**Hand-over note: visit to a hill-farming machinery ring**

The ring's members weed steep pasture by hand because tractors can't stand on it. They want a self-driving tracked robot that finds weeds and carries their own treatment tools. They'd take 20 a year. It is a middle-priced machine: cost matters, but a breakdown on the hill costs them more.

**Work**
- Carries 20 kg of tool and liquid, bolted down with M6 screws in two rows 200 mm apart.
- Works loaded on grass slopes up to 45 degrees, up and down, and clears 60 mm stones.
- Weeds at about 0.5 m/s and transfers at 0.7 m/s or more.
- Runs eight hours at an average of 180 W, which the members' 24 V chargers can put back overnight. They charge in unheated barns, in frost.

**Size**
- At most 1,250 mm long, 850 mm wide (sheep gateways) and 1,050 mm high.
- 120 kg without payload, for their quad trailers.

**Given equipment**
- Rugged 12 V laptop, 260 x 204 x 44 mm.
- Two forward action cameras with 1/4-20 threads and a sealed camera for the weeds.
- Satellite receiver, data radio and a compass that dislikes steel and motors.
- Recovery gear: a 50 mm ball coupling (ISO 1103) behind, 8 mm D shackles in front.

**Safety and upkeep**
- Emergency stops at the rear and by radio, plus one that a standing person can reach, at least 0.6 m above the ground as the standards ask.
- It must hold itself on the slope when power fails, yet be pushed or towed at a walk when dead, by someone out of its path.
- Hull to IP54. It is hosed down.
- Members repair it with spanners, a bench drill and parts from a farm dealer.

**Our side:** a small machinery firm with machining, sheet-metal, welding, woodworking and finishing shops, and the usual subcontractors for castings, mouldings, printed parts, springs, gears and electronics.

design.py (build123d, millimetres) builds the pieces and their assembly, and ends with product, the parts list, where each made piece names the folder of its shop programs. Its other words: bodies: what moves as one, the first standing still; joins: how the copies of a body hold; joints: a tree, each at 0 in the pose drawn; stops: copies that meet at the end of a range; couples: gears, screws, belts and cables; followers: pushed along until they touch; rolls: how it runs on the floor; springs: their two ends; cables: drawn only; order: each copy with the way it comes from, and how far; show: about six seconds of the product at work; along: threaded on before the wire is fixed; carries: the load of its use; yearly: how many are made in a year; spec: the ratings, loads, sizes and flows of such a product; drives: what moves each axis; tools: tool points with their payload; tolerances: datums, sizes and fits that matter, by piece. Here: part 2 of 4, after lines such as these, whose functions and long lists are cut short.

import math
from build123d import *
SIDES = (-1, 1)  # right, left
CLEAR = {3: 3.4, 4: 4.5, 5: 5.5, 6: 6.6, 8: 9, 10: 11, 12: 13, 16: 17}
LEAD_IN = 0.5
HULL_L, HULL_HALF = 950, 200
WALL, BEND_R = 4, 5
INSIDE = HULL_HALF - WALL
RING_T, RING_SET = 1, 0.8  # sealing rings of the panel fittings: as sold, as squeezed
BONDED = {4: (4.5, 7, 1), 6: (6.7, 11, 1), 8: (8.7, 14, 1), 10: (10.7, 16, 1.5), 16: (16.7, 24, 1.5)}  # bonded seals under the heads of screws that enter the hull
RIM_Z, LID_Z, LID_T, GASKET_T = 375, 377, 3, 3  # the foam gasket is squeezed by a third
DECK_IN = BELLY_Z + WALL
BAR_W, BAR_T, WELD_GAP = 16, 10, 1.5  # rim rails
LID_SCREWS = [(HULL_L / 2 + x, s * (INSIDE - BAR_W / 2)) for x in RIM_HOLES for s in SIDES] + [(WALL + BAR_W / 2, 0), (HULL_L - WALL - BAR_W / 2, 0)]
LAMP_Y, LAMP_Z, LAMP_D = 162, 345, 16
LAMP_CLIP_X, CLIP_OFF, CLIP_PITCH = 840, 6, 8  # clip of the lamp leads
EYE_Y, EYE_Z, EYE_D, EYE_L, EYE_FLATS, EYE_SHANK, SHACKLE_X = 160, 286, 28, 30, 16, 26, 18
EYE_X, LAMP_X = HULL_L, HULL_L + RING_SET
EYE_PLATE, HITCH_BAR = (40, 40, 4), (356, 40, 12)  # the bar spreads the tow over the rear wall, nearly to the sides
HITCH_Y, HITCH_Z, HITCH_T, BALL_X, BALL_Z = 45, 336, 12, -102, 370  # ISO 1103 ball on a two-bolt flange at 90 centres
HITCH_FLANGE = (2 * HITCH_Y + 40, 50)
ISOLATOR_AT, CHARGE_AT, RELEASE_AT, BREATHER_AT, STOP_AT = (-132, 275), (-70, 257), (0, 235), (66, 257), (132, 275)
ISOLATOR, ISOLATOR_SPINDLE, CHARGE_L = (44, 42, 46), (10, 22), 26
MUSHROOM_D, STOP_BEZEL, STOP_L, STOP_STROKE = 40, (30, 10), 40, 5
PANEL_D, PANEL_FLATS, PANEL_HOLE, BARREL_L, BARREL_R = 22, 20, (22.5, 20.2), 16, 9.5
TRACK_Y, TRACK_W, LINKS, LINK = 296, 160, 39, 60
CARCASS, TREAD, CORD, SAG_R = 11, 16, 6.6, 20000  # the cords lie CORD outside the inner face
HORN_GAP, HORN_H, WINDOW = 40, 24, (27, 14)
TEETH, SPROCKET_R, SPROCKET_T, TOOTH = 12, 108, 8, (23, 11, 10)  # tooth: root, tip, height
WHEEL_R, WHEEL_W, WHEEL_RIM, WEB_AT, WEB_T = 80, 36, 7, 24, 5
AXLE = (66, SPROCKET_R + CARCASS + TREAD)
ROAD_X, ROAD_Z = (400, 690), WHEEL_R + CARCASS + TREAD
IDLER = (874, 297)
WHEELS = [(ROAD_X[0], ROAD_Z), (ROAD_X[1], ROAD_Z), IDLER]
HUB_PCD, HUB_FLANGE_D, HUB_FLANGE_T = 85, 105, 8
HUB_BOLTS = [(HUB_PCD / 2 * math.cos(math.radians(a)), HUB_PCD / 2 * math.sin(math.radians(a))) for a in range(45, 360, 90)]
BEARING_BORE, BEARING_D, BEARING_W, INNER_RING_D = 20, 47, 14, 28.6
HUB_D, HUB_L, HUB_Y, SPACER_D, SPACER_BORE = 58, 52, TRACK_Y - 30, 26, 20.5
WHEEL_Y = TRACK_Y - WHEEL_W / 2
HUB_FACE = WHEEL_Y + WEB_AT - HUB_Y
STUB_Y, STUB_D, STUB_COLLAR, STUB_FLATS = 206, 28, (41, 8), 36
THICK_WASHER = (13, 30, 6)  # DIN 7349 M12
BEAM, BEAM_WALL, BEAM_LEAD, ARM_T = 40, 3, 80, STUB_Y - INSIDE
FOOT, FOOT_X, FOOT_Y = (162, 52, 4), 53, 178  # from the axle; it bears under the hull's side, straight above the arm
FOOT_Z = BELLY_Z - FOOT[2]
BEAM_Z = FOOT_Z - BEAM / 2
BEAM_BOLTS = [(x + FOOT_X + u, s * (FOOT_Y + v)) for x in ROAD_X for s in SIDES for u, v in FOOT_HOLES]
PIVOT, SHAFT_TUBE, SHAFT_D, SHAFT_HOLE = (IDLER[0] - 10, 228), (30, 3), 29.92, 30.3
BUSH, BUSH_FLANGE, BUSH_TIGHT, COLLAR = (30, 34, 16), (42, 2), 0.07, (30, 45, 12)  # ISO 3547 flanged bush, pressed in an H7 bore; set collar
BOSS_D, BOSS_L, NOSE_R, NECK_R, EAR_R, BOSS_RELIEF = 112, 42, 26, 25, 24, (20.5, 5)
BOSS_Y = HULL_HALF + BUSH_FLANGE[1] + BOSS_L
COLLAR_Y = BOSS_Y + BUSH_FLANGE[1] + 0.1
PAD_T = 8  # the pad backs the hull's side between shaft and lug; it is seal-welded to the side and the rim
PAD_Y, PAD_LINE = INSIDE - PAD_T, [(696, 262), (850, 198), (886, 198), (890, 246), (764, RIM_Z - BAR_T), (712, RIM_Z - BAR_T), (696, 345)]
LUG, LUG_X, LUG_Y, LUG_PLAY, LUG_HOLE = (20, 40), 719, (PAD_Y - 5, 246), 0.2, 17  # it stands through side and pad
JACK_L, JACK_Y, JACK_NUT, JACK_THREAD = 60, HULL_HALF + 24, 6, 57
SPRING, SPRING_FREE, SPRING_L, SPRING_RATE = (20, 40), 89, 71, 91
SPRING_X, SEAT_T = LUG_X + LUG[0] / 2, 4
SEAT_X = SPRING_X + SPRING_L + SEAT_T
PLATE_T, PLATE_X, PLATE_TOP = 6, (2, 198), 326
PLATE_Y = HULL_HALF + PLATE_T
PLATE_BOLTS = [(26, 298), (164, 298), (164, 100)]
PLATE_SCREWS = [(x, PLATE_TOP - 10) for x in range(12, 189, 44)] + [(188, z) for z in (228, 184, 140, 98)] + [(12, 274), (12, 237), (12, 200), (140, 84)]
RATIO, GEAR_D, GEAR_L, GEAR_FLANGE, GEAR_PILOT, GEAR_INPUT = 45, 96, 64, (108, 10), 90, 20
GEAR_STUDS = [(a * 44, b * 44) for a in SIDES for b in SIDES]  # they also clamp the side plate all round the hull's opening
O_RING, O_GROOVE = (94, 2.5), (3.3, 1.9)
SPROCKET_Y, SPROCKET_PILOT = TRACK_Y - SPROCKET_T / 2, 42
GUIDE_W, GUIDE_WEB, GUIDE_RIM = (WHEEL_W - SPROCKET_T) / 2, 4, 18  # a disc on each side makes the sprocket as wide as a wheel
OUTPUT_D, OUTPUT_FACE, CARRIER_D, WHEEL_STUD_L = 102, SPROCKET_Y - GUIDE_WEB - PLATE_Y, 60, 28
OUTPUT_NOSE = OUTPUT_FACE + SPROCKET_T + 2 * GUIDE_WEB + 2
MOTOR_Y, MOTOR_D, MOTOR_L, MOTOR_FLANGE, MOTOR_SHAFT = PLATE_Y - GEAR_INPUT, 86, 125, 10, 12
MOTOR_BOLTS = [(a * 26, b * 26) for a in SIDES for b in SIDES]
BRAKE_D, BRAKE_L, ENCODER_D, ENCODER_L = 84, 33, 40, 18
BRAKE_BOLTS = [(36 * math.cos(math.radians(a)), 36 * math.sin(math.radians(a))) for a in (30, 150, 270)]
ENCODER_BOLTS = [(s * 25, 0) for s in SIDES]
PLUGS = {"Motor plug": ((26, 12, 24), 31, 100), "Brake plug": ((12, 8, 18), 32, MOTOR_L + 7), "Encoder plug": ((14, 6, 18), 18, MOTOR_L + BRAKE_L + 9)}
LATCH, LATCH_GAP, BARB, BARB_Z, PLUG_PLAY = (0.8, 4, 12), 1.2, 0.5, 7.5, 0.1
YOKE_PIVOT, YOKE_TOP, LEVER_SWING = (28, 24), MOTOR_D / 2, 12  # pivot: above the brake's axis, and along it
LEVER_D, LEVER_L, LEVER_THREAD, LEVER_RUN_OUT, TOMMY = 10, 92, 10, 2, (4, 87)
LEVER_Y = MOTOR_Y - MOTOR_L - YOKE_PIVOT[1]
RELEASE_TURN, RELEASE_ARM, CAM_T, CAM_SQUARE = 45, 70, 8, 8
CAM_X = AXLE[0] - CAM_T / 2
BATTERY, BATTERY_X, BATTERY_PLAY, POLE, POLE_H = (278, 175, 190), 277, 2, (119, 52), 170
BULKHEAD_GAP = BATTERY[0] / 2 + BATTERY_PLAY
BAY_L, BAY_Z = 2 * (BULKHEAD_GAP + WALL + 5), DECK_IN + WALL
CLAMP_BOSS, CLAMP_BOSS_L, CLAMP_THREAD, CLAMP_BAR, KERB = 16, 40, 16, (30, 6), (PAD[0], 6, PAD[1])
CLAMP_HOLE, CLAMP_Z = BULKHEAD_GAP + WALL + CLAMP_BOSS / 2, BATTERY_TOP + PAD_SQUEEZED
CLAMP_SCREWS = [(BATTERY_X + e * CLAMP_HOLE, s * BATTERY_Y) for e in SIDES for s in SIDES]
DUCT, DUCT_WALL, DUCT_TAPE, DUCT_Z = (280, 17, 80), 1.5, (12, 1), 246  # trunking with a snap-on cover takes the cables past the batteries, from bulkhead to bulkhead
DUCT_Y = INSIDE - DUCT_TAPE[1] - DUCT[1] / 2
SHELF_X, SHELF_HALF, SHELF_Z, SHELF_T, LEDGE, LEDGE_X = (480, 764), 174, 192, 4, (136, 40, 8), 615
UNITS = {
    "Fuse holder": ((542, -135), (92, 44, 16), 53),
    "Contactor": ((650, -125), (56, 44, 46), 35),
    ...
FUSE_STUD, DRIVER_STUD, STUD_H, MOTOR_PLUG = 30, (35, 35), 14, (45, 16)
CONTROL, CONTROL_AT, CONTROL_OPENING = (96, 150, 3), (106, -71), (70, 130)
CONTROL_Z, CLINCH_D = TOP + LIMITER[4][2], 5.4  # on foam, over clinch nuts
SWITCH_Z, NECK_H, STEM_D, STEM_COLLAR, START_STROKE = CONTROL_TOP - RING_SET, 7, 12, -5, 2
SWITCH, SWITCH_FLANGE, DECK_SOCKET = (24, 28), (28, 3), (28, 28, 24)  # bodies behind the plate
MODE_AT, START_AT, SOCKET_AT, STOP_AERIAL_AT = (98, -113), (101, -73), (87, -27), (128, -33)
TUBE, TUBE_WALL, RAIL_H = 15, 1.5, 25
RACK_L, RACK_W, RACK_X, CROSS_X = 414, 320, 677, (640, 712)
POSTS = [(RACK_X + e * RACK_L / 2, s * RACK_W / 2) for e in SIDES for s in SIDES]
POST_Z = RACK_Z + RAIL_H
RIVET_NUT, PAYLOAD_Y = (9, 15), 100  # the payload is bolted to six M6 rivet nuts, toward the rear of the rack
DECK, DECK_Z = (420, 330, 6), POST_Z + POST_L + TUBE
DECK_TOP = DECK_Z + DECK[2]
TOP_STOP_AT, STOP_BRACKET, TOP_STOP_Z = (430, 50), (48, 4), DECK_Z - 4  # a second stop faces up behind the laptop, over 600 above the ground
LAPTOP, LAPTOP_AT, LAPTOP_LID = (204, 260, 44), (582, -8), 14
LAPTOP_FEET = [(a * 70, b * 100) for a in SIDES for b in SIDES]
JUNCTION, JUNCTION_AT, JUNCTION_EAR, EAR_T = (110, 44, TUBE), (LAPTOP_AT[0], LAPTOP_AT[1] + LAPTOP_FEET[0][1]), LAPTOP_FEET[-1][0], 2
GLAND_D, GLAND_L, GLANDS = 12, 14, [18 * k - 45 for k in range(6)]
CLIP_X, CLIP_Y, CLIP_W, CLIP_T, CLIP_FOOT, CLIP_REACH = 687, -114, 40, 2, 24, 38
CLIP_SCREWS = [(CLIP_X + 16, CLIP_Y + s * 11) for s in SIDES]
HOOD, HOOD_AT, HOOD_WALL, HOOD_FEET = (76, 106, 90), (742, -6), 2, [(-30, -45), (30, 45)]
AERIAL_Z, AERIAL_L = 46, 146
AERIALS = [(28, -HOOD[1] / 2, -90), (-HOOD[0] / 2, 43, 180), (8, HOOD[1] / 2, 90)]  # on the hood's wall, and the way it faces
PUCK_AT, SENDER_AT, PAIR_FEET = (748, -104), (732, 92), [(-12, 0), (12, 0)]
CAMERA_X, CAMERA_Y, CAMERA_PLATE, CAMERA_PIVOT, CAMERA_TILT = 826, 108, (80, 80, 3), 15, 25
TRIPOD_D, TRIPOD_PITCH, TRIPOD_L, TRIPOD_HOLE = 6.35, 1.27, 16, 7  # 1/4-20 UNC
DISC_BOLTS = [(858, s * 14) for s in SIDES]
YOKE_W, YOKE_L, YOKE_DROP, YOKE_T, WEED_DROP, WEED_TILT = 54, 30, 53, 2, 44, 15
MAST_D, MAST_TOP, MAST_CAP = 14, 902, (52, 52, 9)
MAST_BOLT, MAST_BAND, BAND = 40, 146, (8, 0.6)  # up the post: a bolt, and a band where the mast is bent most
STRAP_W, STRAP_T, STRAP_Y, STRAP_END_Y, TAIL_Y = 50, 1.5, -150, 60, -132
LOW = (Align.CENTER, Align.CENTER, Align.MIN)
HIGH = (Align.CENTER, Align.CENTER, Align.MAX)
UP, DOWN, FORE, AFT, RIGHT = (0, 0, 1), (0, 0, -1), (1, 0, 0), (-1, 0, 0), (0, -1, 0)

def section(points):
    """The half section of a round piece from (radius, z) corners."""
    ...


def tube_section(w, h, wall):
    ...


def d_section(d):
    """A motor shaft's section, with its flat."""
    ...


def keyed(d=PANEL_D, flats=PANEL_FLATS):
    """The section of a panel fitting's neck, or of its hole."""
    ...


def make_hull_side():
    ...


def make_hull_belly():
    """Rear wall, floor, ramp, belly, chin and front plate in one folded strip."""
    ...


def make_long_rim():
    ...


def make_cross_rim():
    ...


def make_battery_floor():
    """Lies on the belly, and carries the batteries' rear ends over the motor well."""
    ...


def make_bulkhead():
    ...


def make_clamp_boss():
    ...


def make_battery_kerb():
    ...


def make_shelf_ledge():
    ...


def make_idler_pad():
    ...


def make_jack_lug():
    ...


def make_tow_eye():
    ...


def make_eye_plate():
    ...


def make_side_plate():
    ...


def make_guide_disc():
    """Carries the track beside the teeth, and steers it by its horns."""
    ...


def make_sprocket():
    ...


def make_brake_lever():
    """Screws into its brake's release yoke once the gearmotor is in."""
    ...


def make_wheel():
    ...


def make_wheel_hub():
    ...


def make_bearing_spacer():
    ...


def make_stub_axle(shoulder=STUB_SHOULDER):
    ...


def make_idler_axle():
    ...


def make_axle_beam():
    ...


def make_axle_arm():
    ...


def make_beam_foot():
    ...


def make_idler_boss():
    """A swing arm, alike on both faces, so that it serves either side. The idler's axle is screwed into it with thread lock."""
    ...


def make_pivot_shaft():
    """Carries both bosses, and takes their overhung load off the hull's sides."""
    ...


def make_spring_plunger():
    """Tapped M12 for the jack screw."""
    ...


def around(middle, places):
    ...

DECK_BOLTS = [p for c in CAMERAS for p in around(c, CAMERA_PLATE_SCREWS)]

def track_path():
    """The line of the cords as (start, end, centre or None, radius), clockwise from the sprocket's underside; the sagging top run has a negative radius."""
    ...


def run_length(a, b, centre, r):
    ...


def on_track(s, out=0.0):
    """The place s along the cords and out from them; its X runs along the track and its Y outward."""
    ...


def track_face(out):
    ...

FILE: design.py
def frustum(base, top, low, high):
    """A rubber lug from its (along, across) corners at two heights."""
    return Solid.make_loft([Wire.make_polygon([(x, y, z) for x, z in corners]) for corners, y in ((base, low), (top, high))], ruled=True)


def make_track():
    pitch, edge, near = sum(run_length(*run) for run in track_path()) / LINKS, TRACK_W / 2 - 0.5, WINDOW[1] / 2 + 1
    with BuildPart() as track:
        extrude(track_face(CARCASS - CORD) - track_face(-CORD), TRACK_W / 2, both=True)
        lugs = []
        for s in SIDES:
            block = frustum([(-21, s * near), (27, s * near), (21, s * edge), (-27, s * edge)], [(-8, s * (near + 5)), (16, s * (near + 5)), (6, s * (edge - 14)), (-14, s * (edge - 14))], -5, TREAD)
            horn = frustum([(x, s * (HORN_GAP / 2 + z)) for x, z in ((-14, 0), (14, 0), (14, 15), (-14, 15))], [(x, s * (HORN_GAP / 2 + z)) for x, z in ((-6, 3), (6, 3), (6, 10), (-6, 10))], 3, -HORN_H)
            lugs += [on_track((k + 0.5 + s / 4) * pitch, CARCASS - CORD) * block for k in range(LINKS)]
            lugs += [on_track((k + 0.5) * pitch, -CORD) * horn for k in range(LINKS)]
        add(lugs)
        with Locations(*[on_track(k * pitch) for k in range(LINKS)]):
            Box(WINDOW[0], 2 * CARCASS, WINDOW[1], mode=Mode.SUBTRACT)
        with Locations((ROAD_X[0], -TREAD / 2)):  # the tread flattens on the ground
            Box(HULL_L, TREAD, TRACK_W, mode=Mode.SUBTRACT)
    return track.part


# ---- Bought: fasteners, bearings and seals

HEXAGON = {4: (7, 2.8), 6: (10, 4), 8: (13, 5.3), 10: (16, 6.4), 12: (18, 7.5), 16: (24, 10), 20: (30, 12.5)}  # across flats, head
LOCKNUT = {4: (3.2, 5), 6: (5.2, 7), 8: (6.8, 9.2), 10: (8.4, 11.4), 12: (10.8, 14.4), 16: (14.8, 19.6), 20: (18, 24)}  # hexagon, overall
BUTTON = {3: (5.7, 1.65), 4: (7.6, 2.2), 4.2: (8, 3.4), 5: (9.5, 2.75), 6: (10.5, 3.3), TRIPOD_D: (11, 3.4), 8: (14, 4.4)}
WOOD_WASHER = (6.4, 18, 1.6)
WASHER = {6: (6.4, 12, 1.6), 20: (21, 37, 3)}


def make_hex_bolt(d, length):
    with BuildPart() as bolt:
        with BuildSketch():
            RegularPolygon(HEXAGON[d][0] / 2, 6, major_radius=False)
        extrude(amount=HEXAGON[d][1])
        Cylinder(d / 2, length, align=HIGH)
    return bolt.part


def make_button_screw(d, length):
    r, high = BUTTON[d][0] / 2, BUTTON[d][1]
    with BuildPart() as screw:
        revolve(section([(0, -length), (d / 2, -length), (d / 2, 0), (r, 0), (r, 0.15 * high), (0.8 * r, 0.6 * high), (0.4 * r, high), (0, high)]), Axis.Z)
    return screw.part


def make_cap_screw(d, length):
    with BuildPart() as screw:
        Cylinder({4: 7, 5: 8.5}[d] / 2, d, align=LOW)
        Cylinder(d / 2, length, align=HIGH)
    return screw.part


def make_locknut(d):
    with BuildPart() as nut:
        with BuildSketch():
            RegularPolygon(HEXAGON[d][0] / 2, 6, major_radius=False)
        extrude(amount=LOCKNUT[d][0])
        Cylinder(0.45 * HEXAGON[d][0], LOCKNUT[d][1], align=LOW)
        Hole(d / 2)
    return nut.part


def make_thin_nut(d, flats, high):
    with BuildPart() as nut:
        with BuildSketch():
            RegularPolygon(flats / 2, 6, major_radius=False)
            Circle(d / 2, mode=Mode.SUBTRACT)
        extrude(amount=high)
    return nut.part


def make_ring(bore, d, high):
    """Washers, bearing rings, ring nuts, standoffs and seals."""
    with BuildPart() as ring:
        Cylinder(d / 2, high, align=LOW)
        Hole(bore / 2)
    return ring.part


def make_clinch_nut():
    with BuildPart() as nut:
        Cylinder(3.95, 2, align=LOW)
        Cylinder(CLINCH_D / 2, 0.9, align=HIGH)
        Hole(2)
    return nut.part


def make_pin(d, length, align):
    with BuildPart() as pin:
        Cylinder(d / 2, length, align=align)
    return pin.part


def make_outer_ring():
    """Of a 6204-2RS, with its seals, which lie below the faces."""
    bore, land, r = INNER_RING_D / 2 + 0.05, BEARING_D / 2 - 3.5, BEARING_D / 2
    with BuildPart() as ring:
        revolve(section([(bore, 0.4), (land, 0.4), (land, 0), (r, 0), (r, BEARING_W), (land, BEARING_W), (land, BEARING_W - 0.4), (bore, BEARING_W - 0.4)]), Axis.Z)
    return ring.part


def make_pivot_bush():
    """Its flange lies on z = 0."""
    with BuildPart() as bush:
        Cylinder(BUSH_FLANGE[0] / 2, BUSH_FLANGE[1], align=LOW)
        Cylinder((BUSH[1] + BUSH_TIGHT) / 2, BUSH[2] - BUSH_FLANGE[1], align=HIGH)
        Hole(BUSH[0] / 2)
    return bush.part


COLLAR_SCREW = Pos(0, SHAFT_D / 2, COLLAR[2] / 2) * Rot(-90, 0, 0)


def make_set_collar():
    with BuildPart() as collar:
        add(make_ring(*COLLAR))
        with Locations(COLLAR_SCREW):
            Cylinder(3, COLLAR[1] / 2, mode=Mode.SUBTRACT)
    return collar.part


def make_o_ring():
    with BuildPart() as ring:
        Torus(sum(O_RING) / 2, O_RING[1] / 2)
    return ring.part


def make_rivet_nut():
    with BuildPart() as nut:
        Cylinder(RIVET_NUT[0] / 2, RIVET_NUT[1], align=HIGH)
        Cylinder(RIVET_NUT[0] / 2 + 0.75, 0.5, align=LOW)
        Cylinder(3, 2 * RIVET_NUT[1] - 4, mode=Mode.SUBTRACT)
    return nut.part


# ---- Bought: gearmotors. The gearbox's Z points outward from the side plate, the motor's inward from its own face

SUN_SCREW = Pos(MOTOR_SHAFT / 2 + 4, 0, -8) * Rot(0, 90, 0)


def plug_seat(name, along=0):
    """The floor of a plug's socket, in a unit that begins so far along the motor."""
    _, floor, z = PLUGS[name]
    return Pos(0, floor, z - along) * Rot(-90, 0, 0)


def make_plug(name):
    """Its latch is its key."""
    (wide, thick, high), (arm_t, arm_w, arm_l) = PLUGS[name][0], LATCH
    side = wide / 2
    inner, outer = side + LATCH_GAP, side + LATCH_GAP + arm_t
    with BuildPart() as plug:
        Box(wide, thick, high, align=LOW)
        chamfer(plug.edges().group_by(Axis.Z)[0].filter_by(Axis.X), LEAD_IN)
        extrude(section([(side, 0), (outer, 0), (outer, BARB_Z - 2.5), (outer + BARB, BARB_Z), (outer, BARB_Z), (outer, arm_l), (inner, arm_l), (inner, 1), (side, 1)]), arm_w / 2, both=True)
    return plug.part


def plug_room(name):
    """A socket, with the way and the catch for its plug's latch."""
    (wide, thick, high), play = PLUGS[name][0], PLUG_PLAY
    outer = wide / 2 + LATCH_GAP + LATCH[0] + play
    with BuildPart() as room:
        Box(wide + 2 * play, thick + 2 * play, high, align=LOW)
        extrude(section([(0, 0), (outer + BARB, 0), (outer + BARB, BARB_Z + play), (outer, BARB_Z + play), (outer, high), (0, high)]), LATCH[1] / 2 + play, both=True)
    return room.part


def make_gearbox_case():
    groove = sum(O_RING) / 2
    with BuildPart() as case:
        with BuildSketch():
            RectangleRounded(GEAR_FLANGE[0], GEAR_FLANGE[0], 10)
            with Locations(*GEAR_STUDS):
                Circle(CLEAR[8] / 2, mode=Mode.SUBTRACT)
        extrude(amount=GEAR_FLANGE[1])
        revolve(section([(0, -GEAR_INPUT), (MOTOR_D / 2, -GEAR_INPUT), (MOTOR_D / 2, -PLATE_T - 2), (GEAR_PILOT / 2 - 0.02, -PLATE_T), (GEAR_PILOT / 2 - 0.02, 0),
                         (GEAR_D / 2, 0), (GEAR_D / 2, GEAR_L), (0, GEAR_L)]), Axis.Z)
        with BuildSketch():
            Circle(groove + O_GROOVE[0] / 2)
            Circle(groove - O_GROOVE[0] / 2, mode=Mode.SUBTRACT)
        extrude(amount=O_GROOVE[1], mode=Mode.SUBTRACT)
        revolve(section([(0, -GEAR_INPUT), (25, -GEAR_INPUT), (25, 3.5 - GEAR_INPUT), (11.05, 3.5 - GEAR_INPUT), (11.05, 14), (40, 14), (40, 40),  # the motor's register, and the gears' room
                         (CARRIER_D / 2 + 0.05, 40), (CARRIER_D / 2 + 0.05, GEAR_L), (0, GEAR_L)]), Axis.Z, mode=Mode.SUBTRACT)
        with Locations(*[(x, y, -GEAR_INPUT) for x, y in MOTOR_BOLTS]):
            Cylinder(2.5, 13, align=LOW, mode=Mode.SUBTRACT)
        with Locations((0, 0, -GEAR_INPUT - SUN_SCREW.position.Z)):  # way to the sun gear's set screw
            Cylinder(3, GEAR_D, rotation=(0, 90, 0), mode=Mode.SUBTRACT)
    return case.part


def make_gearbox_output():
    """The planet carrier and its flange, with four wheel studs, and a skirt that keeps grass off the seal."""
    r, carrier, pilot = OUTPUT_D / 2, CARRIER_D / 2, SPROCKET_PILOT / 2 - 0.02
    skirt, nose = GEAR_D / 2 + 0.6, OUTPUT_NOSE
    with BuildPart() as output:
        revolve(section([(0, 30), (11.5, 30), (11.5, 14.1), (39, 14.1), (39, 39.9), (carrier, 39.9), (carrier, GEAR_L + 1), (skirt, GEAR_L + 1), (skirt, GEAR_L - 10), (r, GEAR_L - 10),
                         (r, OUTPUT_FACE), (pilot, OUTPUT_FACE), (pilot, nose - 1), (pilot - 1, nose), (0, nose)]), Axis.Z)
        with Locations(*[(x, y, OUTPUT_FACE) for x, y in HUB_BOLTS]):
            Cylinder(4, WHEEL_STUD_L, align=LOW)
        with Locations((0, 0, nose)):  # oil filler
            Cylinder(5, 14, align=HIGH, mode=Mode.SUBTRACT)
    return output.part


def make_sun_gear():
    with BuildPart() as sun:
        with Locations((0, 0, -3.6)):
            Cylinder(11, 45, align=HIGH)
        extrude(d_section(MOTOR_SHAFT), -32, mode=Mode.SUBTRACT)
        with Locations(SUN_SCREW):
            Cylinder(2, 12, mode=Mode.SUBTRACT)
    return sun.part


def make_motor_stator():
    with BuildPart() as stator:
        Cylinder(MOTOR_D / 2, MOTOR_L, align=LOW)
        Cylinder(24.97, 3, align=HIGH)
        with Locations(*MOTOR_BOLTS):
            Hole(CLEAR[5] / 2)
        with BuildSketch(Plane.XY.offset(MOTOR_FLANGE)):  # flutes for the screws and their key
            with PolarLocations(MOTOR_D / 2, 4, 45):
                SlotOverall(23, 10)
        extrude(amount=MOTOR_L, mode=Mode.SUBTRACT)
        with Locations((0, 0, 14)):
            Cylinder(24.5, MOTOR_L - 28, align=LOW, mode=Mode.SUBTRACT)
        Hole(7.55)
        with Locations(*[(x, y, MOTOR_L) for x, y in BRAKE_BOLTS]):
            Cylinder(2, 10, align=HIGH, mode=Mode.SUBTRACT)
        with Locations(plug_seat("Motor plug")):
            add(plug_room("Motor plug"), mode=Mode.SUBTRACT)
    return stator.part


def make_motor_rotor():
    tail = MOTOR_L + BRAKE_L
    with BuildPart() as rotor:
        revolve(section([(0, -3.6), (7.5, -3.6), (7.5, 25), (24, 25), (24, 100), (7.5, 100), (7.5, MOTOR_L + 1), (0, MOTOR_L + 1)]), Axis.Z)
        extrude(d_section(MOTOR_SHAFT), -30)
        extrude(d_section(MOTOR_SHAFT), tail - 4)
        extrude(d_section(8), tail + ENCODER_L - 4)
    return rotor.part


def make_brake():
    with BuildPart() as brake:
        Cylinder(BRAKE_D / 2, BRAKE_L, align=LOW)
        with Locations((0, 0, 0.5)):
            Cylinder(30, 11, align=LOW, mode=Mode.SUBTRACT)
        Hole(10)
        with Locations(*BRAKE_BOLTS):
            Hole(CLEAR[4] / 2)
        with Locations(*[(x, y, BRAKE_L) for x, y in ENCODER_BOLTS]):
            Cylinder(1.5, 9, align=HIGH, mode=Mode.SUBTRACT)
        with Locations((0, YOKE_PIVOT[0] - 7, YOKE_PIVOT[1] + 6.1)):  # pocket and pivot of the release yoke
            Box(16.2, 30, 16, align=(Align.CENTER, Align.MIN, Align.MAX), mode=Mode.SUBTRACT)
        with Locations((0, *YOKE_PIVOT)):
            Cylinder(2.55, 28.2, rotation=(0, 90, 0), mode=Mode.SUBTRACT)
        with Locations(plug_seat("Brake plug", MOTOR_L)):
            add(plug_room("Brake plug"), mode=Mode.SUBTRACT)
    return brake.part


def make_brake_yoke():
    """The hand release, about its pivot; the brake's springs return it."""
    top = YOKE_TOP - YOKE_PIVOT[0] - 1
    with BuildPart() as yoke:
        Cylinder(6, 16, rotation=(0, 90, 0))
        Cylinder(2.5, 28, rotation=(0, 90, 0))
        Box(16, top, 12, align=(Align.CENTER, Align.MIN, Align.CENTER))
        with Locations(Pos(0, top + 1, 0) * Rot(-90, 0, 0)):
            Cylinder(6, 1, align=HIGH)
            Cylinder(4, LEVER_THREAD + 2, align=HIGH, mode=Mode.SUBTRACT)
    return yoke.part


def make_brake_disc():
    with BuildPart() as disc:
        with Locations((0, 0, 1)):
            Cylinder(29, 10, align=LOW)
            Cylinder(9.95, 16, align=LOW)
        extrude(d_section(MOTOR_SHAFT), BRAKE_L, mode=Mode.SUBTRACT)
    return disc.part


def make_encoder():
    with BuildPart() as encoder:
        Cylinder(ENCODER_D / 2, ENCODER_L, align=LOW)
        with BuildSketch():
            SlotOverall(58, 12)
        extrude(amount=2)
        with Locations(*ENCODER_BOLTS):
            Hole(CLEAR[3] / 2)
        with Locations(plug_seat("Encoder plug", MOTOR_L + BRAKE_L)):
            Box(24, 12, 18)
            add(plug_room("Encoder plug"), mode=Mode.SUBTRACT)
        Cylinder(7.05, ENCODER_L - 2, align=LOW, mode=Mode.SUBTRACT)
        with Locations((0, 0, 7)):
            Cylinder(16, 4, align=LOW, mode=Mode.SUBTRACT)
    return encoder.part


def make_encoder_disc():
    with BuildPart() as disc:
        revolve(section([(0, 1), (7, 1), (7, 8), (15, 8), (15, 10), (7, 10), (7, 13), (0, 13)]), Axis.Z)
        extrude(d_section(8), ENCODER_L, mode=Mode.SUBTRACT)
    return disc.part


# ---- Bought: electrics inside the hull

def make_battery():
    with BuildPart() as battery:
        with BuildSketch():
            RectangleRounded(*BATTERY[:2], 6)
        extrude(amount=BATTERY[2])
        with Locations(*[(e * BATTERY[0] / 2, BATTERY[1] / 2, POLE_H) for e in SIDES]):
            Box(90, 120, BATTERY[2], align=LOW, mode=Mode.SUBTRACT)
        with Locations(*[(e * POLE[0], POLE[1], POLE_H) for e in SIDES]):  # M6 terminals under their boots
            Cylinder(9, 16, align=LOW)
        with Locations(*[(e * 50, 0, BATTERY[2]) for e in SIDES]):  # two handles, folded flat over their recesses
            Box(70, 110, 26, align=HIGH, mode=Mode.SUBTRACT)
            Box(14, 110, 7, align=HIGH)
    return battery.part


def make_unit(name):
    """A boxed electrical unit on two screw feet."""
    _, (length, width, high), foot = UNITS[name]
    with BuildPart() as unit:
        with BuildSketch():
            SlotOverall(2 * foot + 10, 14)
            with Locations((-foot, 0), (foot, 0)):
                Circle(CLEAR[4] / 2, mode=Mode.SUBTRACT)
        extrude(amount=3)
        with BuildSketch():
            RectangleRounded(length, width, 3)
        extrude(amount=high)
        if name == "Fuse holder":
            with Locations(*[(e * FUSE_STUD, 0, high) for e in SIDES]):
                Cylinder(8, STUD_H, align=LOW)
            with Locations((0, 0, high)):
                Box(28, 18, 11, align=LOW)
        if name in ("Converter", "Shunt regulator"):  # cooling fins
            with Locations((0, 0, high)):
                with GridLocations(8, 0, int(length / 8) - 1, 1):
                    Box(5, width, high / 3, align=HIGH, mode=Mode.SUBTRACT)
        if name == "Motor driver":  # battery studs, and the motors' plugs
            with Locations(*[(DRIVER_STUD[0], s * DRIVER_STUD[1], high) for s in SIDES]):
                Cylinder(8, STUD_H, align=LOW)
            with Locations(*[(-length / 2, s * MOTOR_PLUG[0], MOTOR_PLUG[1]) for s in SIDES]):
                Box(12, 32, 16)
    return unit.part


def make_duct():
    with BuildPart() as duct:
        extrude(Plane.YZ * tube_section(*DUCT[1:], DUCT_WALL), DUCT[0] / 2, both=True)
        with Locations(*[(0, (DUCT[1] + DUCT_TAPE[1]) / 2, e * (DUCT[2] / 2 - 10)) for e in SIDES]):  # adhesive strips
            Box(DUCT[0], DUCT_TAPE[1], DUCT_TAPE[0])
    return duct.part


# ---- Bought: fittings on the hull

def stem_room():
    """The bore for a switch's stem and its collar."""
    stem, collar, low = STEM_D / 2 + 0.05, STEM_D / 2 + 2.05, STEM_COLLAR - 2 - START_STROKE
    return section([(0, low), (collar, low), (collar, STEM_COLLAR), (stem, STEM_COLLAR), (stem, NECK_H), (0, NECK_H)])


def make_isolator():
    with BuildPart() as isolator:
        with Locations((0, 0, -WALL)):
            Box(*ISOLATOR, align=HIGH)
        extrude(keyed(), NECK_H, both=True)
        revolve(stem_room(), Axis.Z, mode=Mode.SUBTRACT)
    return isolator.part


def make_panel_switch():
    with BuildPart() as switch:
        with Locations((0, 0, -CONTROL[2])):
            Cylinder(SWITCH[0] / 2, SWITCH[1], align=HIGH)
            Cylinder(SWITCH_FLANGE[0] / 2, SWITCH_FLANGE[1], align=HIGH)
        extrude(keyed(), NECK_H, both=True)
        revolve(stem_room(), Axis.Z, mode=Mode.SUBTRACT)
    return switch.part


def make_deck_socket():
    with BuildPart() as socket:
        with Locations((0, 0, -CONTROL[2])):
            Box(*DECK_SOCKET, align=HIGH)
        extrude(keyed(), NECK_H, both=True)
        Cylinder(8, 18, align=LOW)
        fillet(socket.edges().sort_by(Axis.Z)[-1], 1)
    return socket.part


def stem_collar():
    with BuildPart() as collar:
        with Locations((0, 0, STEM_COLLAR)):
            Cylinder(STEM_D / 2 + 2, 2, align=HIGH)
    return collar.part


def make_mode_knob():
    with BuildPart() as knob:
        add(stem_collar())
        with Locations((0, 0, NECK_H)):
            Cylinder(STEM_D / 2, 16, align=HIGH)
            Cylinder(10, 2, align=LOW)
        with BuildSketch(Plane.XY.offset(NECK_H)):
            SlotOverall(19, 7, rotation=90)
        extrude(amount=11)
    return knob.part


def make_start_cap():
    with BuildPart() as cap:
        with Locations((0, 0, NECK_H + START_STROKE)):
            Cylinder(PANEL_FLATS / 2, 19, align=LOW)
            fillet(cap.edges().sort_by(Axis.Z)[-1], 7)
            Cylinder(STEM_D / 2, 16, align=HIGH)
        add(stem_collar())
    return cap.part


def make_isolator_spindle():
    with BuildPart() as spindle:
        add(stem_collar())
        with Locations((0, 0, NECK_H)):
            Cylinder(STEM_D / 2, 16, align=HIGH)
        extrude(d_section(ISOLATOR_SPINDLE[0]), ISOLATOR_SPINDLE[1])
    return spindle.part


def make_isolator_handle():
    with BuildPart() as handle:
        with BuildSketch(Plane.XY.offset(NECK_H + 1)):
            Circle(11)
            SlotOverall(50, 10)
        extrude(amount=22)
        fillet(handle.edges().group_by(Axis.Z)[-1], 2)
        extrude(d_section(ISOLATOR_SPINDLE[0]), ISOLATOR_SPINDLE[1], mode=Mode.SUBTRACT)
    return handle.part


def make_stop_button():
    """Goes in from outside, with its contacts in its barrel."""
    high = STOP_BEZEL[1]
    with BuildPart() as body:
        Cylinder(STOP_BEZEL[0] / 2, high, align=LOW)
        extrude(keyed(), -BARREL_L)
        Cylinder(BARREL_R, STOP_L, align=HIGH)
        revolve(section([(0, high), (8.05, high), (8.05, -3), (9.05, -3), (9.05, -10), (0, -10)]), Axis.Z, mode=Mode.SUBTRACT)
    return body.part


def make_stop_mushroom():
    with BuildPart() as mushroom:
        with Locations((0, 0, STOP_BEZEL[1] + STOP_STROKE)):
            Cylinder(MUSHROOM_D / 2, 15, align=LOW)
            fillet(mushroom.edges().sort_by(Axis.Z)[-1], 7)
            Cylinder(8, 20, align=HIGH)
        with Locations((0, 0, -3)):
            Cylinder(9, 2, align=HIGH)
    return mushroom.part


RELEASE_L = CAM_X + RING_SET  # from the latch's seat to the cam


def make_release_housing():
    with BuildPart() as housing:
        revolve(section([(0, 1 - RELEASE_L), (BARREL_R, 1 - RELEASE_L), (BARREL_R, 0), (14, 0), (14, 3), (12, 5), (0, 5)]), Axis.Z)
        extrude(keyed(), -BARREL_L)
        Hole(6.05)
    return housing.part


def make_release_handle():
    """Its lever hangs down, along Y."""
    with BuildPart() as handle:
        revolve(section([(0, -RELEASE_L), (8, -RELEASE_L), (8, 0.9 - RELEASE_L), (6, 0.9 - RELEASE_L), (6, 5), (11, 5), (11, 26), (9, 28), (0, 28)]), Axis.Z)
        with BuildSketch(Plane.XY.offset(18)):
            with Locations((0, RELEASE_ARM / 2)):
                SlotCenterToCenter(RELEASE_ARM, 16, rotation=90)
            with Locations((0, RELEASE_ARM)):
                Circle(4, mode=Mode.SUBTRACT)
        extrude(amount=6)
        with Locations((0, 0, -RELEASE_L)):
            Box(CAM_SQUARE, CAM_SQUARE, CAM_T - 0.5, align=HIGH)
            with Locations((0, 0, -CAM_T)):
                Cylinder(3, 13, align=LOW, mode=Mode.SUBTRACT)
    return handle.part


def make_deck_plug():
    with BuildPart() as plug:
        revolve(section([(8, 7), (12, 7), (12, 22), (10, 24), (9, 40), (6, 50), (0, 50), (0, 19), (8, 19)]), Axis.Z)
    return plug.part


def make_stop_aerial():
    with BuildPart() as aerial:
        revolve(section([(0, -12), (3, -12), (3, 0), (5, 0), (5, 10), (3, 12), (3, 26), (1.5, 30), (1.2, 80), (0, 80)]), Axis.Z)
    return aerial.part


def make_panel_fitting(d, length, head):
    """A breather or socket: a head outside, a threaded barrel through the wall."""
    with BuildPart() as fitting:
        Cylinder(head[0] / 2, head[1], align=LOW)
        fillet(fitting.edges().sort_by(Axis.Z)[-1], 2)
        Cylinder(d / 2, length, align=HIGH)
    return fitting.part


def make_charge_socket():
    with BuildPart() as socket:
        add(make_panel_fitting(2 * BARREL_R, CHARGE_L, (32, 14)))
        extrude(keyed(), -BARREL_L)
    return socket.part


def make_cable_clip():
    """Sticks to the hull's left side, and holds both lamp leads."""
    with BuildPart() as clip:
        with Locations((0, 0, -CLIP_PITCH / 2)):
            Box(16, 2 * CLIP_OFF, 20, align=(Align.CENTER, Align.MAX, Align.CENTER))
        with Locations(*[Pos(0, -CLIP_OFF, z) * Rot(0, 90, 0) for z in (0, -CLIP_PITCH)]):
            Hole(2.1)
    return clip.part


def make_lamp():
    with BuildPart() as lamp:
        revolve(section([(0, -22), (LAMP_D / 2, -22), (LAMP_D / 2, 0), (11, 0), (11, 2), (9, 4), (7.5, 4), (6, 1.5), (4, 3.5), (0, 4.5)]), Axis.Z)
    return lamp.part


def make_tow_ball():
    rise = BALL_Z - HITCH_Z
    with BuildPart() as ball:
        with BuildSketch(Plane.YZ):
            SlotOverall(*HITCH_FLANGE)
            with Locations(*[(s * HITCH_Y, 0) for s in SIDES]):
                Circle(CLEAR[16] / 2, mode=Mode.SUBTRACT)
        extrude(amount=-HITCH_T)
        with BuildLine(Plane.XZ) as neck:
            FilletPolyline((-HITCH_T / 2, -8), (BALL_X, -22), (BALL_X, rise - 10), radius=26)
        with BuildSketch(Plane(neck.line @ 0, z_dir=neck.line % 0)):
            Circle(14)
        sweep()
        with Locations((BALL_X, 0, rise)):
            Sphere(25)
    return ball.part

def make_ball_cap():
    with BuildPart() as cap:
        with BuildSketch(Plane.XZ):
            with BuildLine():
                Polyline((0, 25), (0, 28))
                RadiusArc((0, 28), (28, 0), 28)
                Polyline((28, 0), (28, -22), (25, -22), (24.2, -7), (25, 0))
                RadiusArc((25, 0), (0, 25), -25)
            make_face()
        revolve(axis=Axis.Z)
    return cap.part


def make_shackle():
    half, drop = EYE_FLATS / 2 + 5, 44
    with BuildPart() as bow:
        with BuildLine(Plane.YZ) as line:
            Line((-half, -6), (-half, -drop))
            ThreePointArc((-half, -drop), (0, -drop - half), (half, -drop))
            Line((half, -drop), (half, -6))
        with BuildSketch(Plane.XY.offset(-6)):
            with Locations((0, -half)):
                Circle(3.9)
        sweep(path=line.line)
        with Locations(*[Pos(0, s * half, 0) * Rot(90, 0, 0) for s in SIDES]):
            Cylinder(9, 8.4)
            Cylinder(4, 9, mode=Mode.SUBTRACT)
    return bow.part


def make_shackle_pin():
    with BuildPart() as pin:
        Cylinder(4, EYE_FLATS + 19, align=HIGH)
        Cylinder(6, 2, align=LOW)
        Box(11, 4, 10, align=LOW)
    return pin.part


# ---- Bought: on the deck

def make_laptop_base():
    length, width, high = LAPTOP
    with BuildPart() as base:
        with BuildSketch():
            RectangleRounded(length, width, 12)
        extrude(amount=high - LAPTOP_LID)
        with Locations(*[(x, s * (width / 2 - 5), high - LAPTOP_LID) for x, s in ((-72, -1), (45, -1))]):  # latch blocks
            Box(56, 10, LAPTOP_LID - 3, align=LOW)
        with Locations(*[(length / 2, y, 14) for y in (-50, 10, 70)]):  # port covers
            Box(3, 44, 14, mode=Mode.SUBTRACT)
        with Locations(*LAPTOP_FEET):
            Cylinder(2, 9, align=LOW, mode=Mode.SUBTRACT)
    return base.part


def make_laptop_lid():
    length, width, high = LAPTOP
    with BuildPart() as lid:
        with BuildSketch(Plane.XY.offset(high - LAPTOP_LID)):
            RectangleRounded(length, width, 12)
        extrude(amount=LAPTOP_LID)
        fillet(lid.edges().group_by(Axis.Z)[-1], 4)
        with Locations(*[(x, 5 - width / 2, high) for x in (-72, 45)]):
            Box(57, 11, 2 * high, mode=Mode.SUBTRACT)
        with Locations(*[(0, s * 58, high) for s in SIDES]):  # stiffening grooves
            Box(length - 30, 6, 3, mode=Mode.SUBTRACT)
        with BuildSketch(Plane.XY.offset(high)):  # recess for the badge
            RectangleRounded(16, 96, 3)
        extrude(amount=-1, mode=Mode.SUBTRACT)
    return lid.part


def make_round_puck():
    with BuildPart() as puck:
        Cylinder(22, 12, align=LOW)
        fillet(puck.edges().sort_by(Axis.Z)[-1], 7)
    return puck.part


def make_boxed(size, corner_r, feet):
    """A small cased unit with M4 inserts underneath."""
    with BuildPart() as case:
        with BuildSketch():
            RectangleRounded(*size[:2], corner_r)
        extrude(amount=size[2])
        fillet(case.edges().group_by(Axis.Z)[-1], corner_r / 2)
        with Locations(*feet):
            Cylinder(2, 9, align=LOW, mode=Mode.SUBTRACT)
    return case.part


def make_video_sender():
    with BuildPart() as sender:
        add(make_boxed((44, 34, 36), 4, PAIR_FEET))
        with Locations(Pos(8, 0, 34) * Rot(-3, 3, 0)):
            Cylinder(4, 16, align=LOW)
            Cylinder(1.3, 135, align=LOW)
    return sender.part


AERIAL_SEATS = [Pos(x, y, AERIAL_Z) * Rot(0, 0, a) * Rot(0, 90, 0) for x, y, a in AERIALS]
HOOD_NOTCHES = [(HOOD[0] / 2, 8, 14, 36), (-HOOD[0] / 2, -16, 14, 14)]


def make_hood():
    with BuildPart() as hood:
        with BuildSketch():
            RectangleRounded(*HOOD[:2], 3.5)
        extrude(amount=HOOD[2])
        fillet(hood.edges().group_by(Axis.Z)[-1], 3)
        with BuildSketch():
            RectangleRounded(HOOD[0] - 2 * HOOD_WALL, HOOD[1] - 2 * HOOD_WALL, 1.5)
        extrude(amount=HOOD[2] - HOOD_WALL, mode=Mode.SUBTRACT)
        with Locations(*HOOD_FEET):
            Box(13, 13, 12, align=LOW)
            Cylinder(2, 9, align=LOW, mode=Mode.SUBTRACT)
        with Locations(*AERIAL_SEATS):
            Cylinder(CLEAR[6] / 2, 3 * HOOD_WALL, mode=Mode.SUBTRACT)
        for x, y, deep, wide in HOOD_NOTCHES:  # cable ways
            with Locations((x, y)):
                Box(8, wide, deep, align=LOW, mode=Mode.SUBTRACT)
    return hood.part


def make_aerial():
    """Its Z is the stud's axis; the blade stands along -X."""
    with BuildPart() as aerial:
        Cylinder(3, 7, align=HIGH)
        Cylinder(6, 15, align=LOW)
        with BuildSketch(Plane.YZ):
            with Locations((0, 10)):
                RectangleRounded(15, 12, 3)
        extrude(amount=-AERIAL_L)
        fillet(aerial.edges().group_by(Axis.X)[0], 1.5)
    return aerial.part


def make_camera_foot():
    with BuildPart() as foot:
        with BuildSketch():
            RectangleRounded(40, 48, 8)
        extrude(amount=6)
        with BuildSketch(Plane.XZ):
            with Locations((0, CAMERA_PIVOT)):
                Circle(7.5)
                Rectangle(15, CAMERA_PIVOT - 3, align=(Align.CENTER, Align.MAX))
        extrude(amount=8, both=True)
        with Locations((0, 0, 6)):
            Box(20, 6, 20, align=LOW, mode=Mode.SUBTRACT)
        with Locations(Pos(0, 8, CAMERA_PIVOT) * Rot(-90, 0, 0)):  # thumb screw
            Cylinder(3.5, 22, align=LOW)
            with Locations((0, 0, 22)):
                Cylinder(7, 9, align=LOW)
        with Locations(Pos(0, 0, CAMERA_PIVOT) * Rot(90, 0, 0)):
            Cylinder(2.5, 8)
        Cylinder(TRIPOD_D / 2, 6, align=LOW, mode=Mode.SUBTRACT)
    return foot.part


def make_action_camera():
    """In its housing, about its pivot."""
    with BuildPart() as camera:
        with Locations((0, 0, 10)):
            Box(30, 62, 46, align=LOW)
        fillet(camera.edges(), 5)
        with Locations((-8, 0, 33)):  # door frame
            Box(4, 65, 47)
        with BuildSketch(Plane.YZ.offset(12)):  # lens port
            with Locations((13, 38)):
                RectangleRounded(30, 29, 5)
        extrude(amount=11)
        with Locations(Pos(23, 13, 38) * Rot(0, 90, 0)):
            Cylinder(11, 4, mode=Mode.SUBTRACT)
        with Locations(Pos(15, -16, 24) * Rot(0, 90, 0), Pos(3, -31, 30) * Rot(90, 0, 0), (3, -18, 56)):  # buttons
            Cylinder(4.5, 9)
        with Locations((2.5, -31, 43)):  # window over the ports
            Box(11, 2, 13, mode=Mode.SUBTRACT)
        with Locations((0, 8, 55)):  # latch
            Box(28, 32, 6, align=LOW)
        with BuildSketch(Plane.XZ):
            Circle(7.5)
            Rectangle(15, 11, align=(Align.CENTER, Align.MIN))
            Circle(2.55, mode=Mode.SUBTRACT)
        extrude(amount=3, both=True)
    return camera.part


def make_weed_camera():
    """Looks along its X, from its pivot."""
    with BuildPart() as camera:
        with Locations((16, 0, 0)):
            Box(60, YOKE_W, 46)
        fillet(camera.edges().filter_by(Axis.X) + camera.edges().group_by(Axis.X)[-1], 6)
        with Locations(Pos(46, 0, 0) * Rot(0, 90, 0)):
            Cylinder(16, 7, align=LOW)
            with Locations((0, 0, 4)):
                Cylinder(13, 4, align=LOW, mode=Mode.SUBTRACT)
        with Locations((28, 0, 23)):  # button
            Cylinder(11, 3, align=LOW)
        with Locations((29, -YOKE_W / 2, 3)):  # side window
            Box(16, 2, 14, mode=Mode.SUBTRACT)
        with Locations(*[Pos(0, s * YOKE_W / 2, 0) * Rot(90, 0, 0) for s in SIDES]):
            Cylinder(3, 24, mode=Mode.SUBTRACT)
    return camera.part


def make_mast_band():
    """A steel cable tie round the mast and its post."""
    wide, thick = BAND
    with BuildPart() as band:
        for grow, mode in ((thick, Mode.ADD), (0, Mode.SUBTRACT)):
            with BuildSketch():
                Circle(MAST_D / 2 + grow)
                Polygon((0, -MAST_D / 2 - grow), (MAST_D / 2 + 2, -TUBE / 2 - grow), (MAST_D / 2 + 2, TUBE / 2 + grow), (0, MAST_D / 2 + grow), align=None)
                with Locations(((MAST_D + TUBE) / 2, 0)):
                    RectangleRounded(TUBE + 2 * grow, TUBE + 2 * grow, TUBE_WALL + 0.5 + grow)
            extrude(amount=wide / 2, both=True, mode=mode)
    return band.part


def make_junction_box():
    """Hangs under the deck, on two of the laptop's screws."""
    with BuildPart() as box:
        Box(*JUNCTION, align=HIGH)
        with Locations(*[at(x, JUNCTION[1] / 2, -JUNCTION[2] / 2, (0, 1, 0)) for x in GLANDS]):
            Cylinder(GLAND_D / 2, GLAND_L, align=LOW)
        with BuildSketch():
            SlotOverall(2 * JUNCTION_EAR + 14, 14)
            with Locations(*[(e * JUNCTION_EAR, 0) for e in SIDES]):
                Circle(CLEAR[4] / 2, mode=Mode.SUBTRACT)
        extrude(amount=-EAR_T)
    return box.part


STRAP_X = POSTS[0][0] - TUBE / 2


def make_strap():
    """Webbing that hangs from the deck's rear corner and turns to lie along the lower rail."""
    x, top, low = STRAP_X - STRAP_T / 2, DECK_TOP + 14, POST_Z + STRAP_T / 2
    rail = POSTS[0][0] - 10
    # middle, the way of its width, the way of its thickness
    rows = [((x, STRAP_Y, top), (0, 1, 0), FORE), ((x, STRAP_Y, DECK_Z - 30), (0, 1, 0), FORE), ((x - 4, STRAP_Y, low + 80), (0.1, 1, 0), (1, -0.1, 0)),
            ((x - 12, STRAP_Y + 4, low + 52), (0.5, 1, 0), (1, -0.5, 0)), ((x - 16, STRAP_Y + 16, low + 32), (1, 0.7, 0), (0.6, -0.85, -0.4)), ((x - 12, STRAP_Y + 42, low + 14), (1, 0.2, 0), (0.1, -0.5, -0.85)),
            ((rail, STRAP_Y + 85, low + 3), FORE, (0, -0.12, -1)), ((rail, STRAP_Y + 130, low), FORE, DOWN), ((rail, STRAP_END_Y + 20, low), FORE, DOWN),
            ((rail, STRAP_END_Y + 50, low + 12), FORE, (0, 0.5, -1)), ((rail, STRAP_END_Y + 80, low + 36), FORE, (0, 0.7, -0.7))]
    with BuildPart() as strap:
        for middle, wide, thick in rows:
            with BuildSketch(Plane(middle, x_dir=wide, z_dir=Vector(wide).cross(Vector(thick)))):
                Rectangle(STRAP_W, STRAP_T)
        loft(ruled=True)
        with Locations(Pos(x, STRAP_Y, DECK_Z - TUBE / 2) * Rot(0, 90, 0), (POSTS[0][0], STRAP_END_Y, low)):
            Cylinder(2.25, 6, mode=Mode.SUBTRACT)
    return strap.part


def make_strap_tail():
    with BuildPart() as tail:
        with BuildSketch():
            Polygon((10, 16), (-22, 18), (-84, -58), (-48, -92), (-10, -44), (-10, -16), (10, -16), align=None)
            Circle(2.25, mode=Mode.SUBTRACT)
        extrude(amount=STRAP_T)
    return tail.part


# ---- Places

def at(x, y, z, way=UP):
    """A place whose Z points that way."""
    return Location(Plane((x, y, z), x_dir=(0, 1, 0) if way[0] else FORE, z_dir=way))


def upright(s, y, t):
    """For a plate drawn in side view, t thick, whose inner face is y from the middle on side s."""
    return Pos(0, y + t if s > 0 else -y, 0) * Rot(90, 0, 0)


def outboard(s, xz, y):
    """On side s, with its Z pointing outward and its Y up."""
    return Location(Plane((xz[0], s * y, xz[1]), x_dir=(-s, 0, 0), z_dir=(0, s, 0)))


def inboard(s, xz, y):
    return outboard(-s, xz, -y)


def gearbox(s):
    return outboard(s, AXLE, PLATE_Y)


def motor(s, along=0):
    """On the motor's axis, from its face; its Z points to the middle of the hull."""
    return inboard(s, AXLE, MOTOR_Y - along)


def on_rear(place, x):
    """On the rear wall, facing out."""
    return at(x, *place, AFT)


def on_jack(s, x):
    """On the jack screw's axis, facing aft."""
    return at(x, s * JACK_Y, IDLER[1], AFT)


def frame_side(e, z, across):
    """A mitred rack tube, long side outward."""
    return Pos(RACK_X + e * RACK_L / 2, 0, z) * Rot(0, 0, -90 * e) if across else Pos(RACK_X, e * RACK_W / 2, z) * Rot(0, 0, 90 - 90 * e)


STATIONS = [(s, w) for s in SIDES for w in WHEELS]
FEET = [Pos(x + FOOT_X, s * FOOT_Y) * Rot(180 * (s < 0), 0, 0) for x in ROAD_X for s in SIDES]
LEVERS = [Pos(AXLE[0], s * LEVER_Y, AXLE[1] + YOKE_TOP) for s in SIDES]
PADS = [*(at(BATTERY_X + e * BATTERY[0] / 2, 0, BAY_Z + 18, (e, 0, 0)) for e in SIDES), *(outboard(s, (BATTERY_X, BAY_Z + KERB[2] / 2), BATTERY[1]) for s in SIDES)]  # on the bulkheads, on the kerbs
STOPS = [on_rear(STOP_AT, -RING_SET), at(*TOP_STOP_AT, TOP_STOP_Z + RING_SET)]
FROM_OUTSIDE, ON_CONTROLS = (CHARGE_AT, RELEASE_AT, STOP_AT), (MODE_AT, START_AT, SOCKET_AT)
WEED_CAMERA = Pos(DISC_BOLTS[0][0], 0, DECK_Z - WEED_DROP) * Rot(0, WEED_TILT, 0)
CAMERA_Z = DECK_TOP + CAMERA_PLATE[2]
FIXED_ON_TOP = [(*p, CAMERA_Z) for p in DECK_BOLTS] + [(*p, DECK_TOP + CLIP_T) for p in CLIP_SCREWS]

if __name__ == "__main__":
    m8x25, m6x16, m4x12, tapping = make_hex_bolt(8, 25), make_button_screw(6, 16), make_button_screw(4, 12), make_button_screw(4.2, 13)
    nut = {d: make_locknut(d) for d in LOCKNUT}
    bonded = {d: make_ring(*size) for d, size in BONDED.items()}
    washer = {d: make_ring(*size) for d, size in WASHER.items()}
    thick_washer, panel_switch = make_ring(*THICK_WASHER), make_panel_switch()

    def copies(piece, places):
        return [place * piece for place in places]

    assembly = Compound(children=[
        Location() * make_hull_belly(),  # Hull belly-1
        *copies(make_hull_side(), [upright(s, INSIDE, WALL) for s in SIDES]),  # Hull side
        *copies(make_long_rim(), [Pos(HULL_L / 2, s * (INSIDE - BAR_W / 2), RIM_Z - BAR_T / 2) for s in SIDES]),  # Long rim
        *copies(make_cross_rim(), [Pos(x, 0, RIM_Z - BAR_T / 2) * Rot(0, 0, 90) for x, _ in LID_SCREWS[-2:]]),  # Cross rim
        Pos(BATTERY_X, 0, DECK_IN) * make_battery_floor(),  # Battery floor-1
        *copies(make_bulkhead(), [Location(Plane((BATTERY_X + e * BULKHEAD_GAP, 0, BAY_Z), x_dir=(0, e, 0), z_dir=(e, 0, 0))) for e in SIDES]),  # Bulkhead
        *copies(make_clamp_boss(), [Pos(x, y, CLAMP_Z) for x, y in CLAMP_SCREWS]),  # Clamp boss
        *copies(make_battery_kerb(), [Pos(BATTERY_X, s * (BATTERY[1] + BATTERY_PLAY + KERB[1] / 2), BAY_Z + KERB[2] / 2) for s in SIDES]),  # Battery kerb
        *copies(make_shelf_ledge(), [Pos(LEDGE_X, s * INSIDE, SHELF_Z - LEDGE[2]) * Rot(0, 0, 90 - 90 * s) for s in SIDES]),  # Shelf ledge
        *copies(make_idler_pad(), [upright(s, PAD_Y, PAD_T) for s in SIDES]),  # Idler pad
        *copies(make_jack_lug(), [outboard(s, (LUG_X, IDLER[1]), JACK_Y) for s in SIDES]),  # Jack lug
        *copies(make_axle_beam(), [Pos(x + BEAM_LEAD, 0, BEAM_Z) * Rot(0, 0, 90) for x in ROAD_X]),  # Axle beam
        *copies(make_axle_arm(), [upright(s, INSIDE, ARM_T) * Pos(x, ROAD_Z) for x in ROAD_X for s in SIDES]),  # Axle arm
        *copies(make_beam_foot(), [Pos(0, 0, FOOT_Z + FOOT[2] / 2) * p * Pos(0, 0, -FOOT[2] / 2) for p in FEET]),  # Beam foot
        *copies(bonded[8], [at(x, y, DECK_IN) for x, y in BEAM_BOLTS]),  # Beam screw seal
        *copies(make_button_screw(8, 20), [at(x, y, DECK_IN + BONDED[8][2]) for x, y in BEAM_BOLTS]),  # Beam screw
        *copies(nut[8], [at(x, y, FOOT_Z, DOWN) for x, y in BEAM_BOLTS]),  # Beam nut
        *copies(make_side_plate(), [upright(s, HULL_HALF, PLATE_T) for s in SIDES]),  # Side plate
        *copies(make_button_screw(4, 10), [outboard(s, p, PLATE_Y) for s in SIDES for p in PLATE_SCREWS]),  # Side plate screw, thread lock
        *copies(bonded[10], [outboard(s, p, PLATE_Y) for s in SIDES for p in PLATE_BOLTS]),  # Side plate bolt seal
        *copies(make_hex_bolt(10, 25), [outboard(s, p, PLATE_Y + BONDED[10][2]) for s in SIDES for p in PLATE_BOLTS]),  # Side plate bolt
        *copies(nut[10], [inboard(s, p, INSIDE) for s in SIDES for p in PLATE_BOLTS]),  # Side plate nut
        *copies(bonded[8], [inboard(s, p, INSIDE) for s in SIDES for p in around(AXLE, GEAR_STUDS)]),  # Gearbox bolt seal
        *copies(make_hex_bolt(8, 35), [inboard(s, p, INSIDE - BONDED[8][2]) for s in SIDES for p in around(AXLE, GEAR_STUDS)]),  # Gearbox bolt, thread lock
        *copies(nut[8], [outboard(s, p, PLATE_Y + GEAR_FLANGE[1]) for s in SIDES for p in around(AXLE, GEAR_STUDS)]),  # Gearbox nut
        *copies(make_o_ring(), [gearbox(s) * Pos(0, 0, O_GROOVE[1] / 2) for s in SIDES]),  # Gearbox O-ring
        *copies(make_gearbox_case(), [gearbox(s) for s in SIDES]),  # Gearbox case
        *copies(make_gearbox_output(), [gearbox(s) for s in SIDES]),  # Gearbox output
        *copies(make_hex_bolt(10, 10), [gearbox(s) * Pos(0, 0, OUTPUT_NOSE) for s in SIDES]),  # Gearbox plug
        *copies(make_sun_gear(), [motor(s) for s in SIDES]),  # Sun gear
        *copies(make_pin(4, 5, HIGH), [motor(s) * SUN_SCREW for s in SIDES]),  # Sun set screw, thread lock
        *copies(make_motor_stator(), [motor(s) for s in SIDES]),  # Motor stator
        *copies(make_motor_rotor(), [motor(s) for s in SIDES]),  # Motor rotor
        *copies(make_cap_screw(5, 20), [motor(s, MOTOR_FLANGE) * Pos(*p) for s in SIDES for p in MOTOR_BOLTS]),  # Motor screw, thread lock
        *copies(make_brake(), [motor(s, MOTOR_L) for s in SIDES]),  # Brake
        *copies(make_brake_yoke(), [motor(s, MOTOR_L) * Pos(0, *YOKE_PIVOT) for s in SIDES]),  # Brake yoke
        *copies(make_brake_lever(), LEVERS),  # Brake lever
        *copies(make_brake_disc(), [motor(s, MOTOR_L) for s in SIDES]),  # Brake disc
        *copies(make_cap_screw(4, 40), [motor(s, MOTOR_L + BRAKE_L) * Pos(*p) for s in SIDES for p in BRAKE_BOLTS]),  # Brake screw, thread lock
        *copies(make_encoder(), [motor(s, MOTOR_L + BRAKE_L) for s in SIDES]),  # Encoder
        *copies(make_encoder_disc(), [motor(s, MOTOR_L + BRAKE_L) for s in SIDES]),  # Encoder disc
        *copies(make_button_screw(3, 8), [motor(s, MOTOR_L + BRAKE_L + 2) * Pos(*p) for s in SIDES for p in ENCODER_BOLTS]),  # Encoder screw, thread lock
        *copies(make_plug("Motor plug"), [motor(s) * plug_seat("Motor plug") for s in SIDES]),  # Motor plug
        *copies(make_plug("Brake plug"), [motor(s) * plug_seat("Brake plug") for s in SIDES]),  # Brake plug
        *copies(make_plug("Encoder plug"), [motor(s) * plug_seat("Encoder plug") for s in SIDES]),  # Encoder plug
        *copies(make_sprocket(), [outboard(s, AXLE, SPROCKET_Y) for s in SIDES]),  # Sprocket
        *copies(make_guide_disc(), [p for s in SIDES for p in (inboard(s, AXLE, SPROCKET_Y), outboard(s, AXLE, SPROCKET_Y + SPROCKET_T))]),  # Guide disc
        *copies(nut[8], [outboard(s, p, SPROCKET_Y + SPROCKET_T + GUIDE_WEB) for s in SIDES for p in around(AXLE, HUB_BOLTS)]),  # Sprocket nut
        *copies(make_stub_axle(), [outboard(s, w, STUB_Y) for s in SIDES for w in WHEELS[:2]]),  # Stub axle
        *copies(washer[20], [inboard(s, w, INSIDE) for s in SIDES for w in WHEELS[:2]]),  # Arm washer
        *copies(nut[20], [inboard(s, w, INSIDE - WASHER[20][2]) for s in SIDES for w in WHEELS[:2]]),  # Arm nut
        *copies(make_wheel_hub(), [outboard(s, w, HUB_Y) for s, w in STATIONS]),  # Wheel hub
        *copies(make_wheel(), [outboard(s, w, WHEEL_Y) for s, w in STATIONS]),  # Wheel
        *copies(m8x25, [inboard(s, p, HUB_Y + HUB_FACE - HUB_FLANGE_T) for s, w in STATIONS for p in around(w, HUB_BOLTS)]),  # Wheel bolt
        *copies(nut[8], [outboard(s, p, WHEEL_Y + WEB_AT + WEB_T) for s, w in STATIONS for p in around(w, HUB_BOLTS)]),  # Wheel nut
        *copies(make_outer_ring(), [outboard(s, w, HUB_Y + y) for s, w in STATIONS for y in (0, HUB_L - BEARING_W)]),  # Wheel bearing outer ring
        *copies(make_ring(BEARING_BORE, INNER_RING_D, BEARING_W), [outboard(s, w, HUB_Y + y) for s, w in STATIONS for y in (0, HUB_L - BEARING_W)]),  # Wheel bearing inner ring
        *copies(make_bearing_spacer(), [outboard(s, w, HUB_Y + BEARING_W) for s, w in STATIONS]),  # Bearing spacer
        *copies(thick_washer, [outboard(s, w, HUB_Y + HUB_L) for s, w in STATIONS]),  # Axle washer
        *copies(nut[12], [outboard(s, w, HUB_Y + HUB_L + THICK_WASHER[2]) for s, w in STATIONS]),  # Axle nut
        outboard(1, PIVOT, 0) * make_pivot_shaft(),  # Pivot shaft-1
        *copies(make_idler_boss(), [upright(s, BOSS_Y - BOSS_L, BOSS_L) * Pos(*IDLER) for s in SIDES]),  # Idler boss
        *copies(make_pivot_bush(), [p for s in SIDES for p in (inboard(s, PIVOT, BOSS_Y - BOSS_L), outboard(s, PIVOT, BOSS_Y))]),  # Pivot bush
        *copies(make_set_collar(), [outboard(s, PIVOT, COLLAR_Y) for s in SIDES]),  # Set collar
        *copies(make_pin(6, 8, HIGH), [outboard(s, PIVOT, COLLAR_Y) * COLLAR_SCREW * Pos(0, 0, 8) for s in SIDES]),  # Collar screw, thread lock
        *copies(make_idler_axle(), [outboard(s, IDLER, BOSS_Y) for s in SIDES]),  # Idler axle
        *copies(make_hex_bolt(12, JACK_L), [at(IDLER[0] - NOSE_R - HEXAGON[12][1], s * JACK_Y, IDLER[1], FORE) for s in SIDES]),  # Jack screw
        *copies(make_thin_nut(12, 18, JACK_NUT), [on_jack(s, SEAT_X + JACK_NUT) for s in SIDES]),  # Jack nut
        *copies(make_spring_plunger(), [on_jack(s, SEAT_X) for s in SIDES]),  # Spring plunger
        *copies(make_ring(SPRING[0] + 1, SPRING[1] - 1, SPRING_L), [on_jack(s, SPRING_X + SPRING_L) for s in SIDES]),  # Recoil spring
        *copies(thick_washer, [on_jack(s, SPRING_X - LUG[0]) for s in SIDES]),  # Plunger washer
        *copies(nut[12], [on_jack(s, SPRING_X - LUG[0] - THICK_WASHER[2]) for s in SIDES]),  # Plunger nut
        *copies(make_track(), [Pos(0, s * TRACK_Y, 0) * Rot(90, 0, 0) for s in SIDES]),  # Track
        *copies(make_ring(LAMP_D, 22, RING_T), [at(HULL_L, s * LAMP_Y, LAMP_Z, FORE) for s in SIDES]),  # Lamp seal
        *copies(make_lamp(), [at(LAMP_X, s * LAMP_Y, LAMP_Z, FORE) for s in SIDES]),  # Lamp
        *copies(make_thin_nut(16, 24, 8), [at(HULL_L - WALL, s * LAMP_Y, LAMP_Z, AFT) for s in SIDES]),  # Lamp nut
        Pos(LAMP_CLIP_X, INSIDE, LAMP_Z) * make_cable_clip(),  # Cable clip-1
        *copies(make_duct(), [Pos(BATTERY_X, s * DUCT_Y, DUCT_Z) * Rot(0, 0, 90 - 90 * s) for s in SIDES]),  # Cable duct
        *copies(make_tow_eye(), [Pos(EYE_X, s * EYE_Y, EYE_Z) * Rot(0, 90, 0) for s in SIDES]),  # Tow eye
        *copies(make_eye_plate(), [at(HULL_L - WALL, s * EYE_Y, EYE_Z, AFT) for s in SIDES]),  # Eye plate
        *copies(nut[12], [at(HULL_L - WALL - EYE_PLATE[2], s * EYE_Y, EYE_Z, AFT) for s in SIDES]),  # Eye nut
        *copies(make_shackle(), [Pos(EYE_X + SHACKLE_X, s * EYE_Y, EYE_Z) * Rot(0, 0, 90 + 90 * s) for s in SIDES]),  # Shackle
        *copies(make_shackle_pin(), [inboard(s, (EYE_X + SHACKLE_X, EYE_Z), EYE_Y - EYE_FLATS / 2 - 9.2) for s in SIDES]),  # Shackle pin
        Pos(0, 0, HITCH_Z) * make_tow_ball(),  # Tow ball-1
        Pos(BALL_X, 0, BALL_Z) * make_ball_cap(),  # Ball cap-1
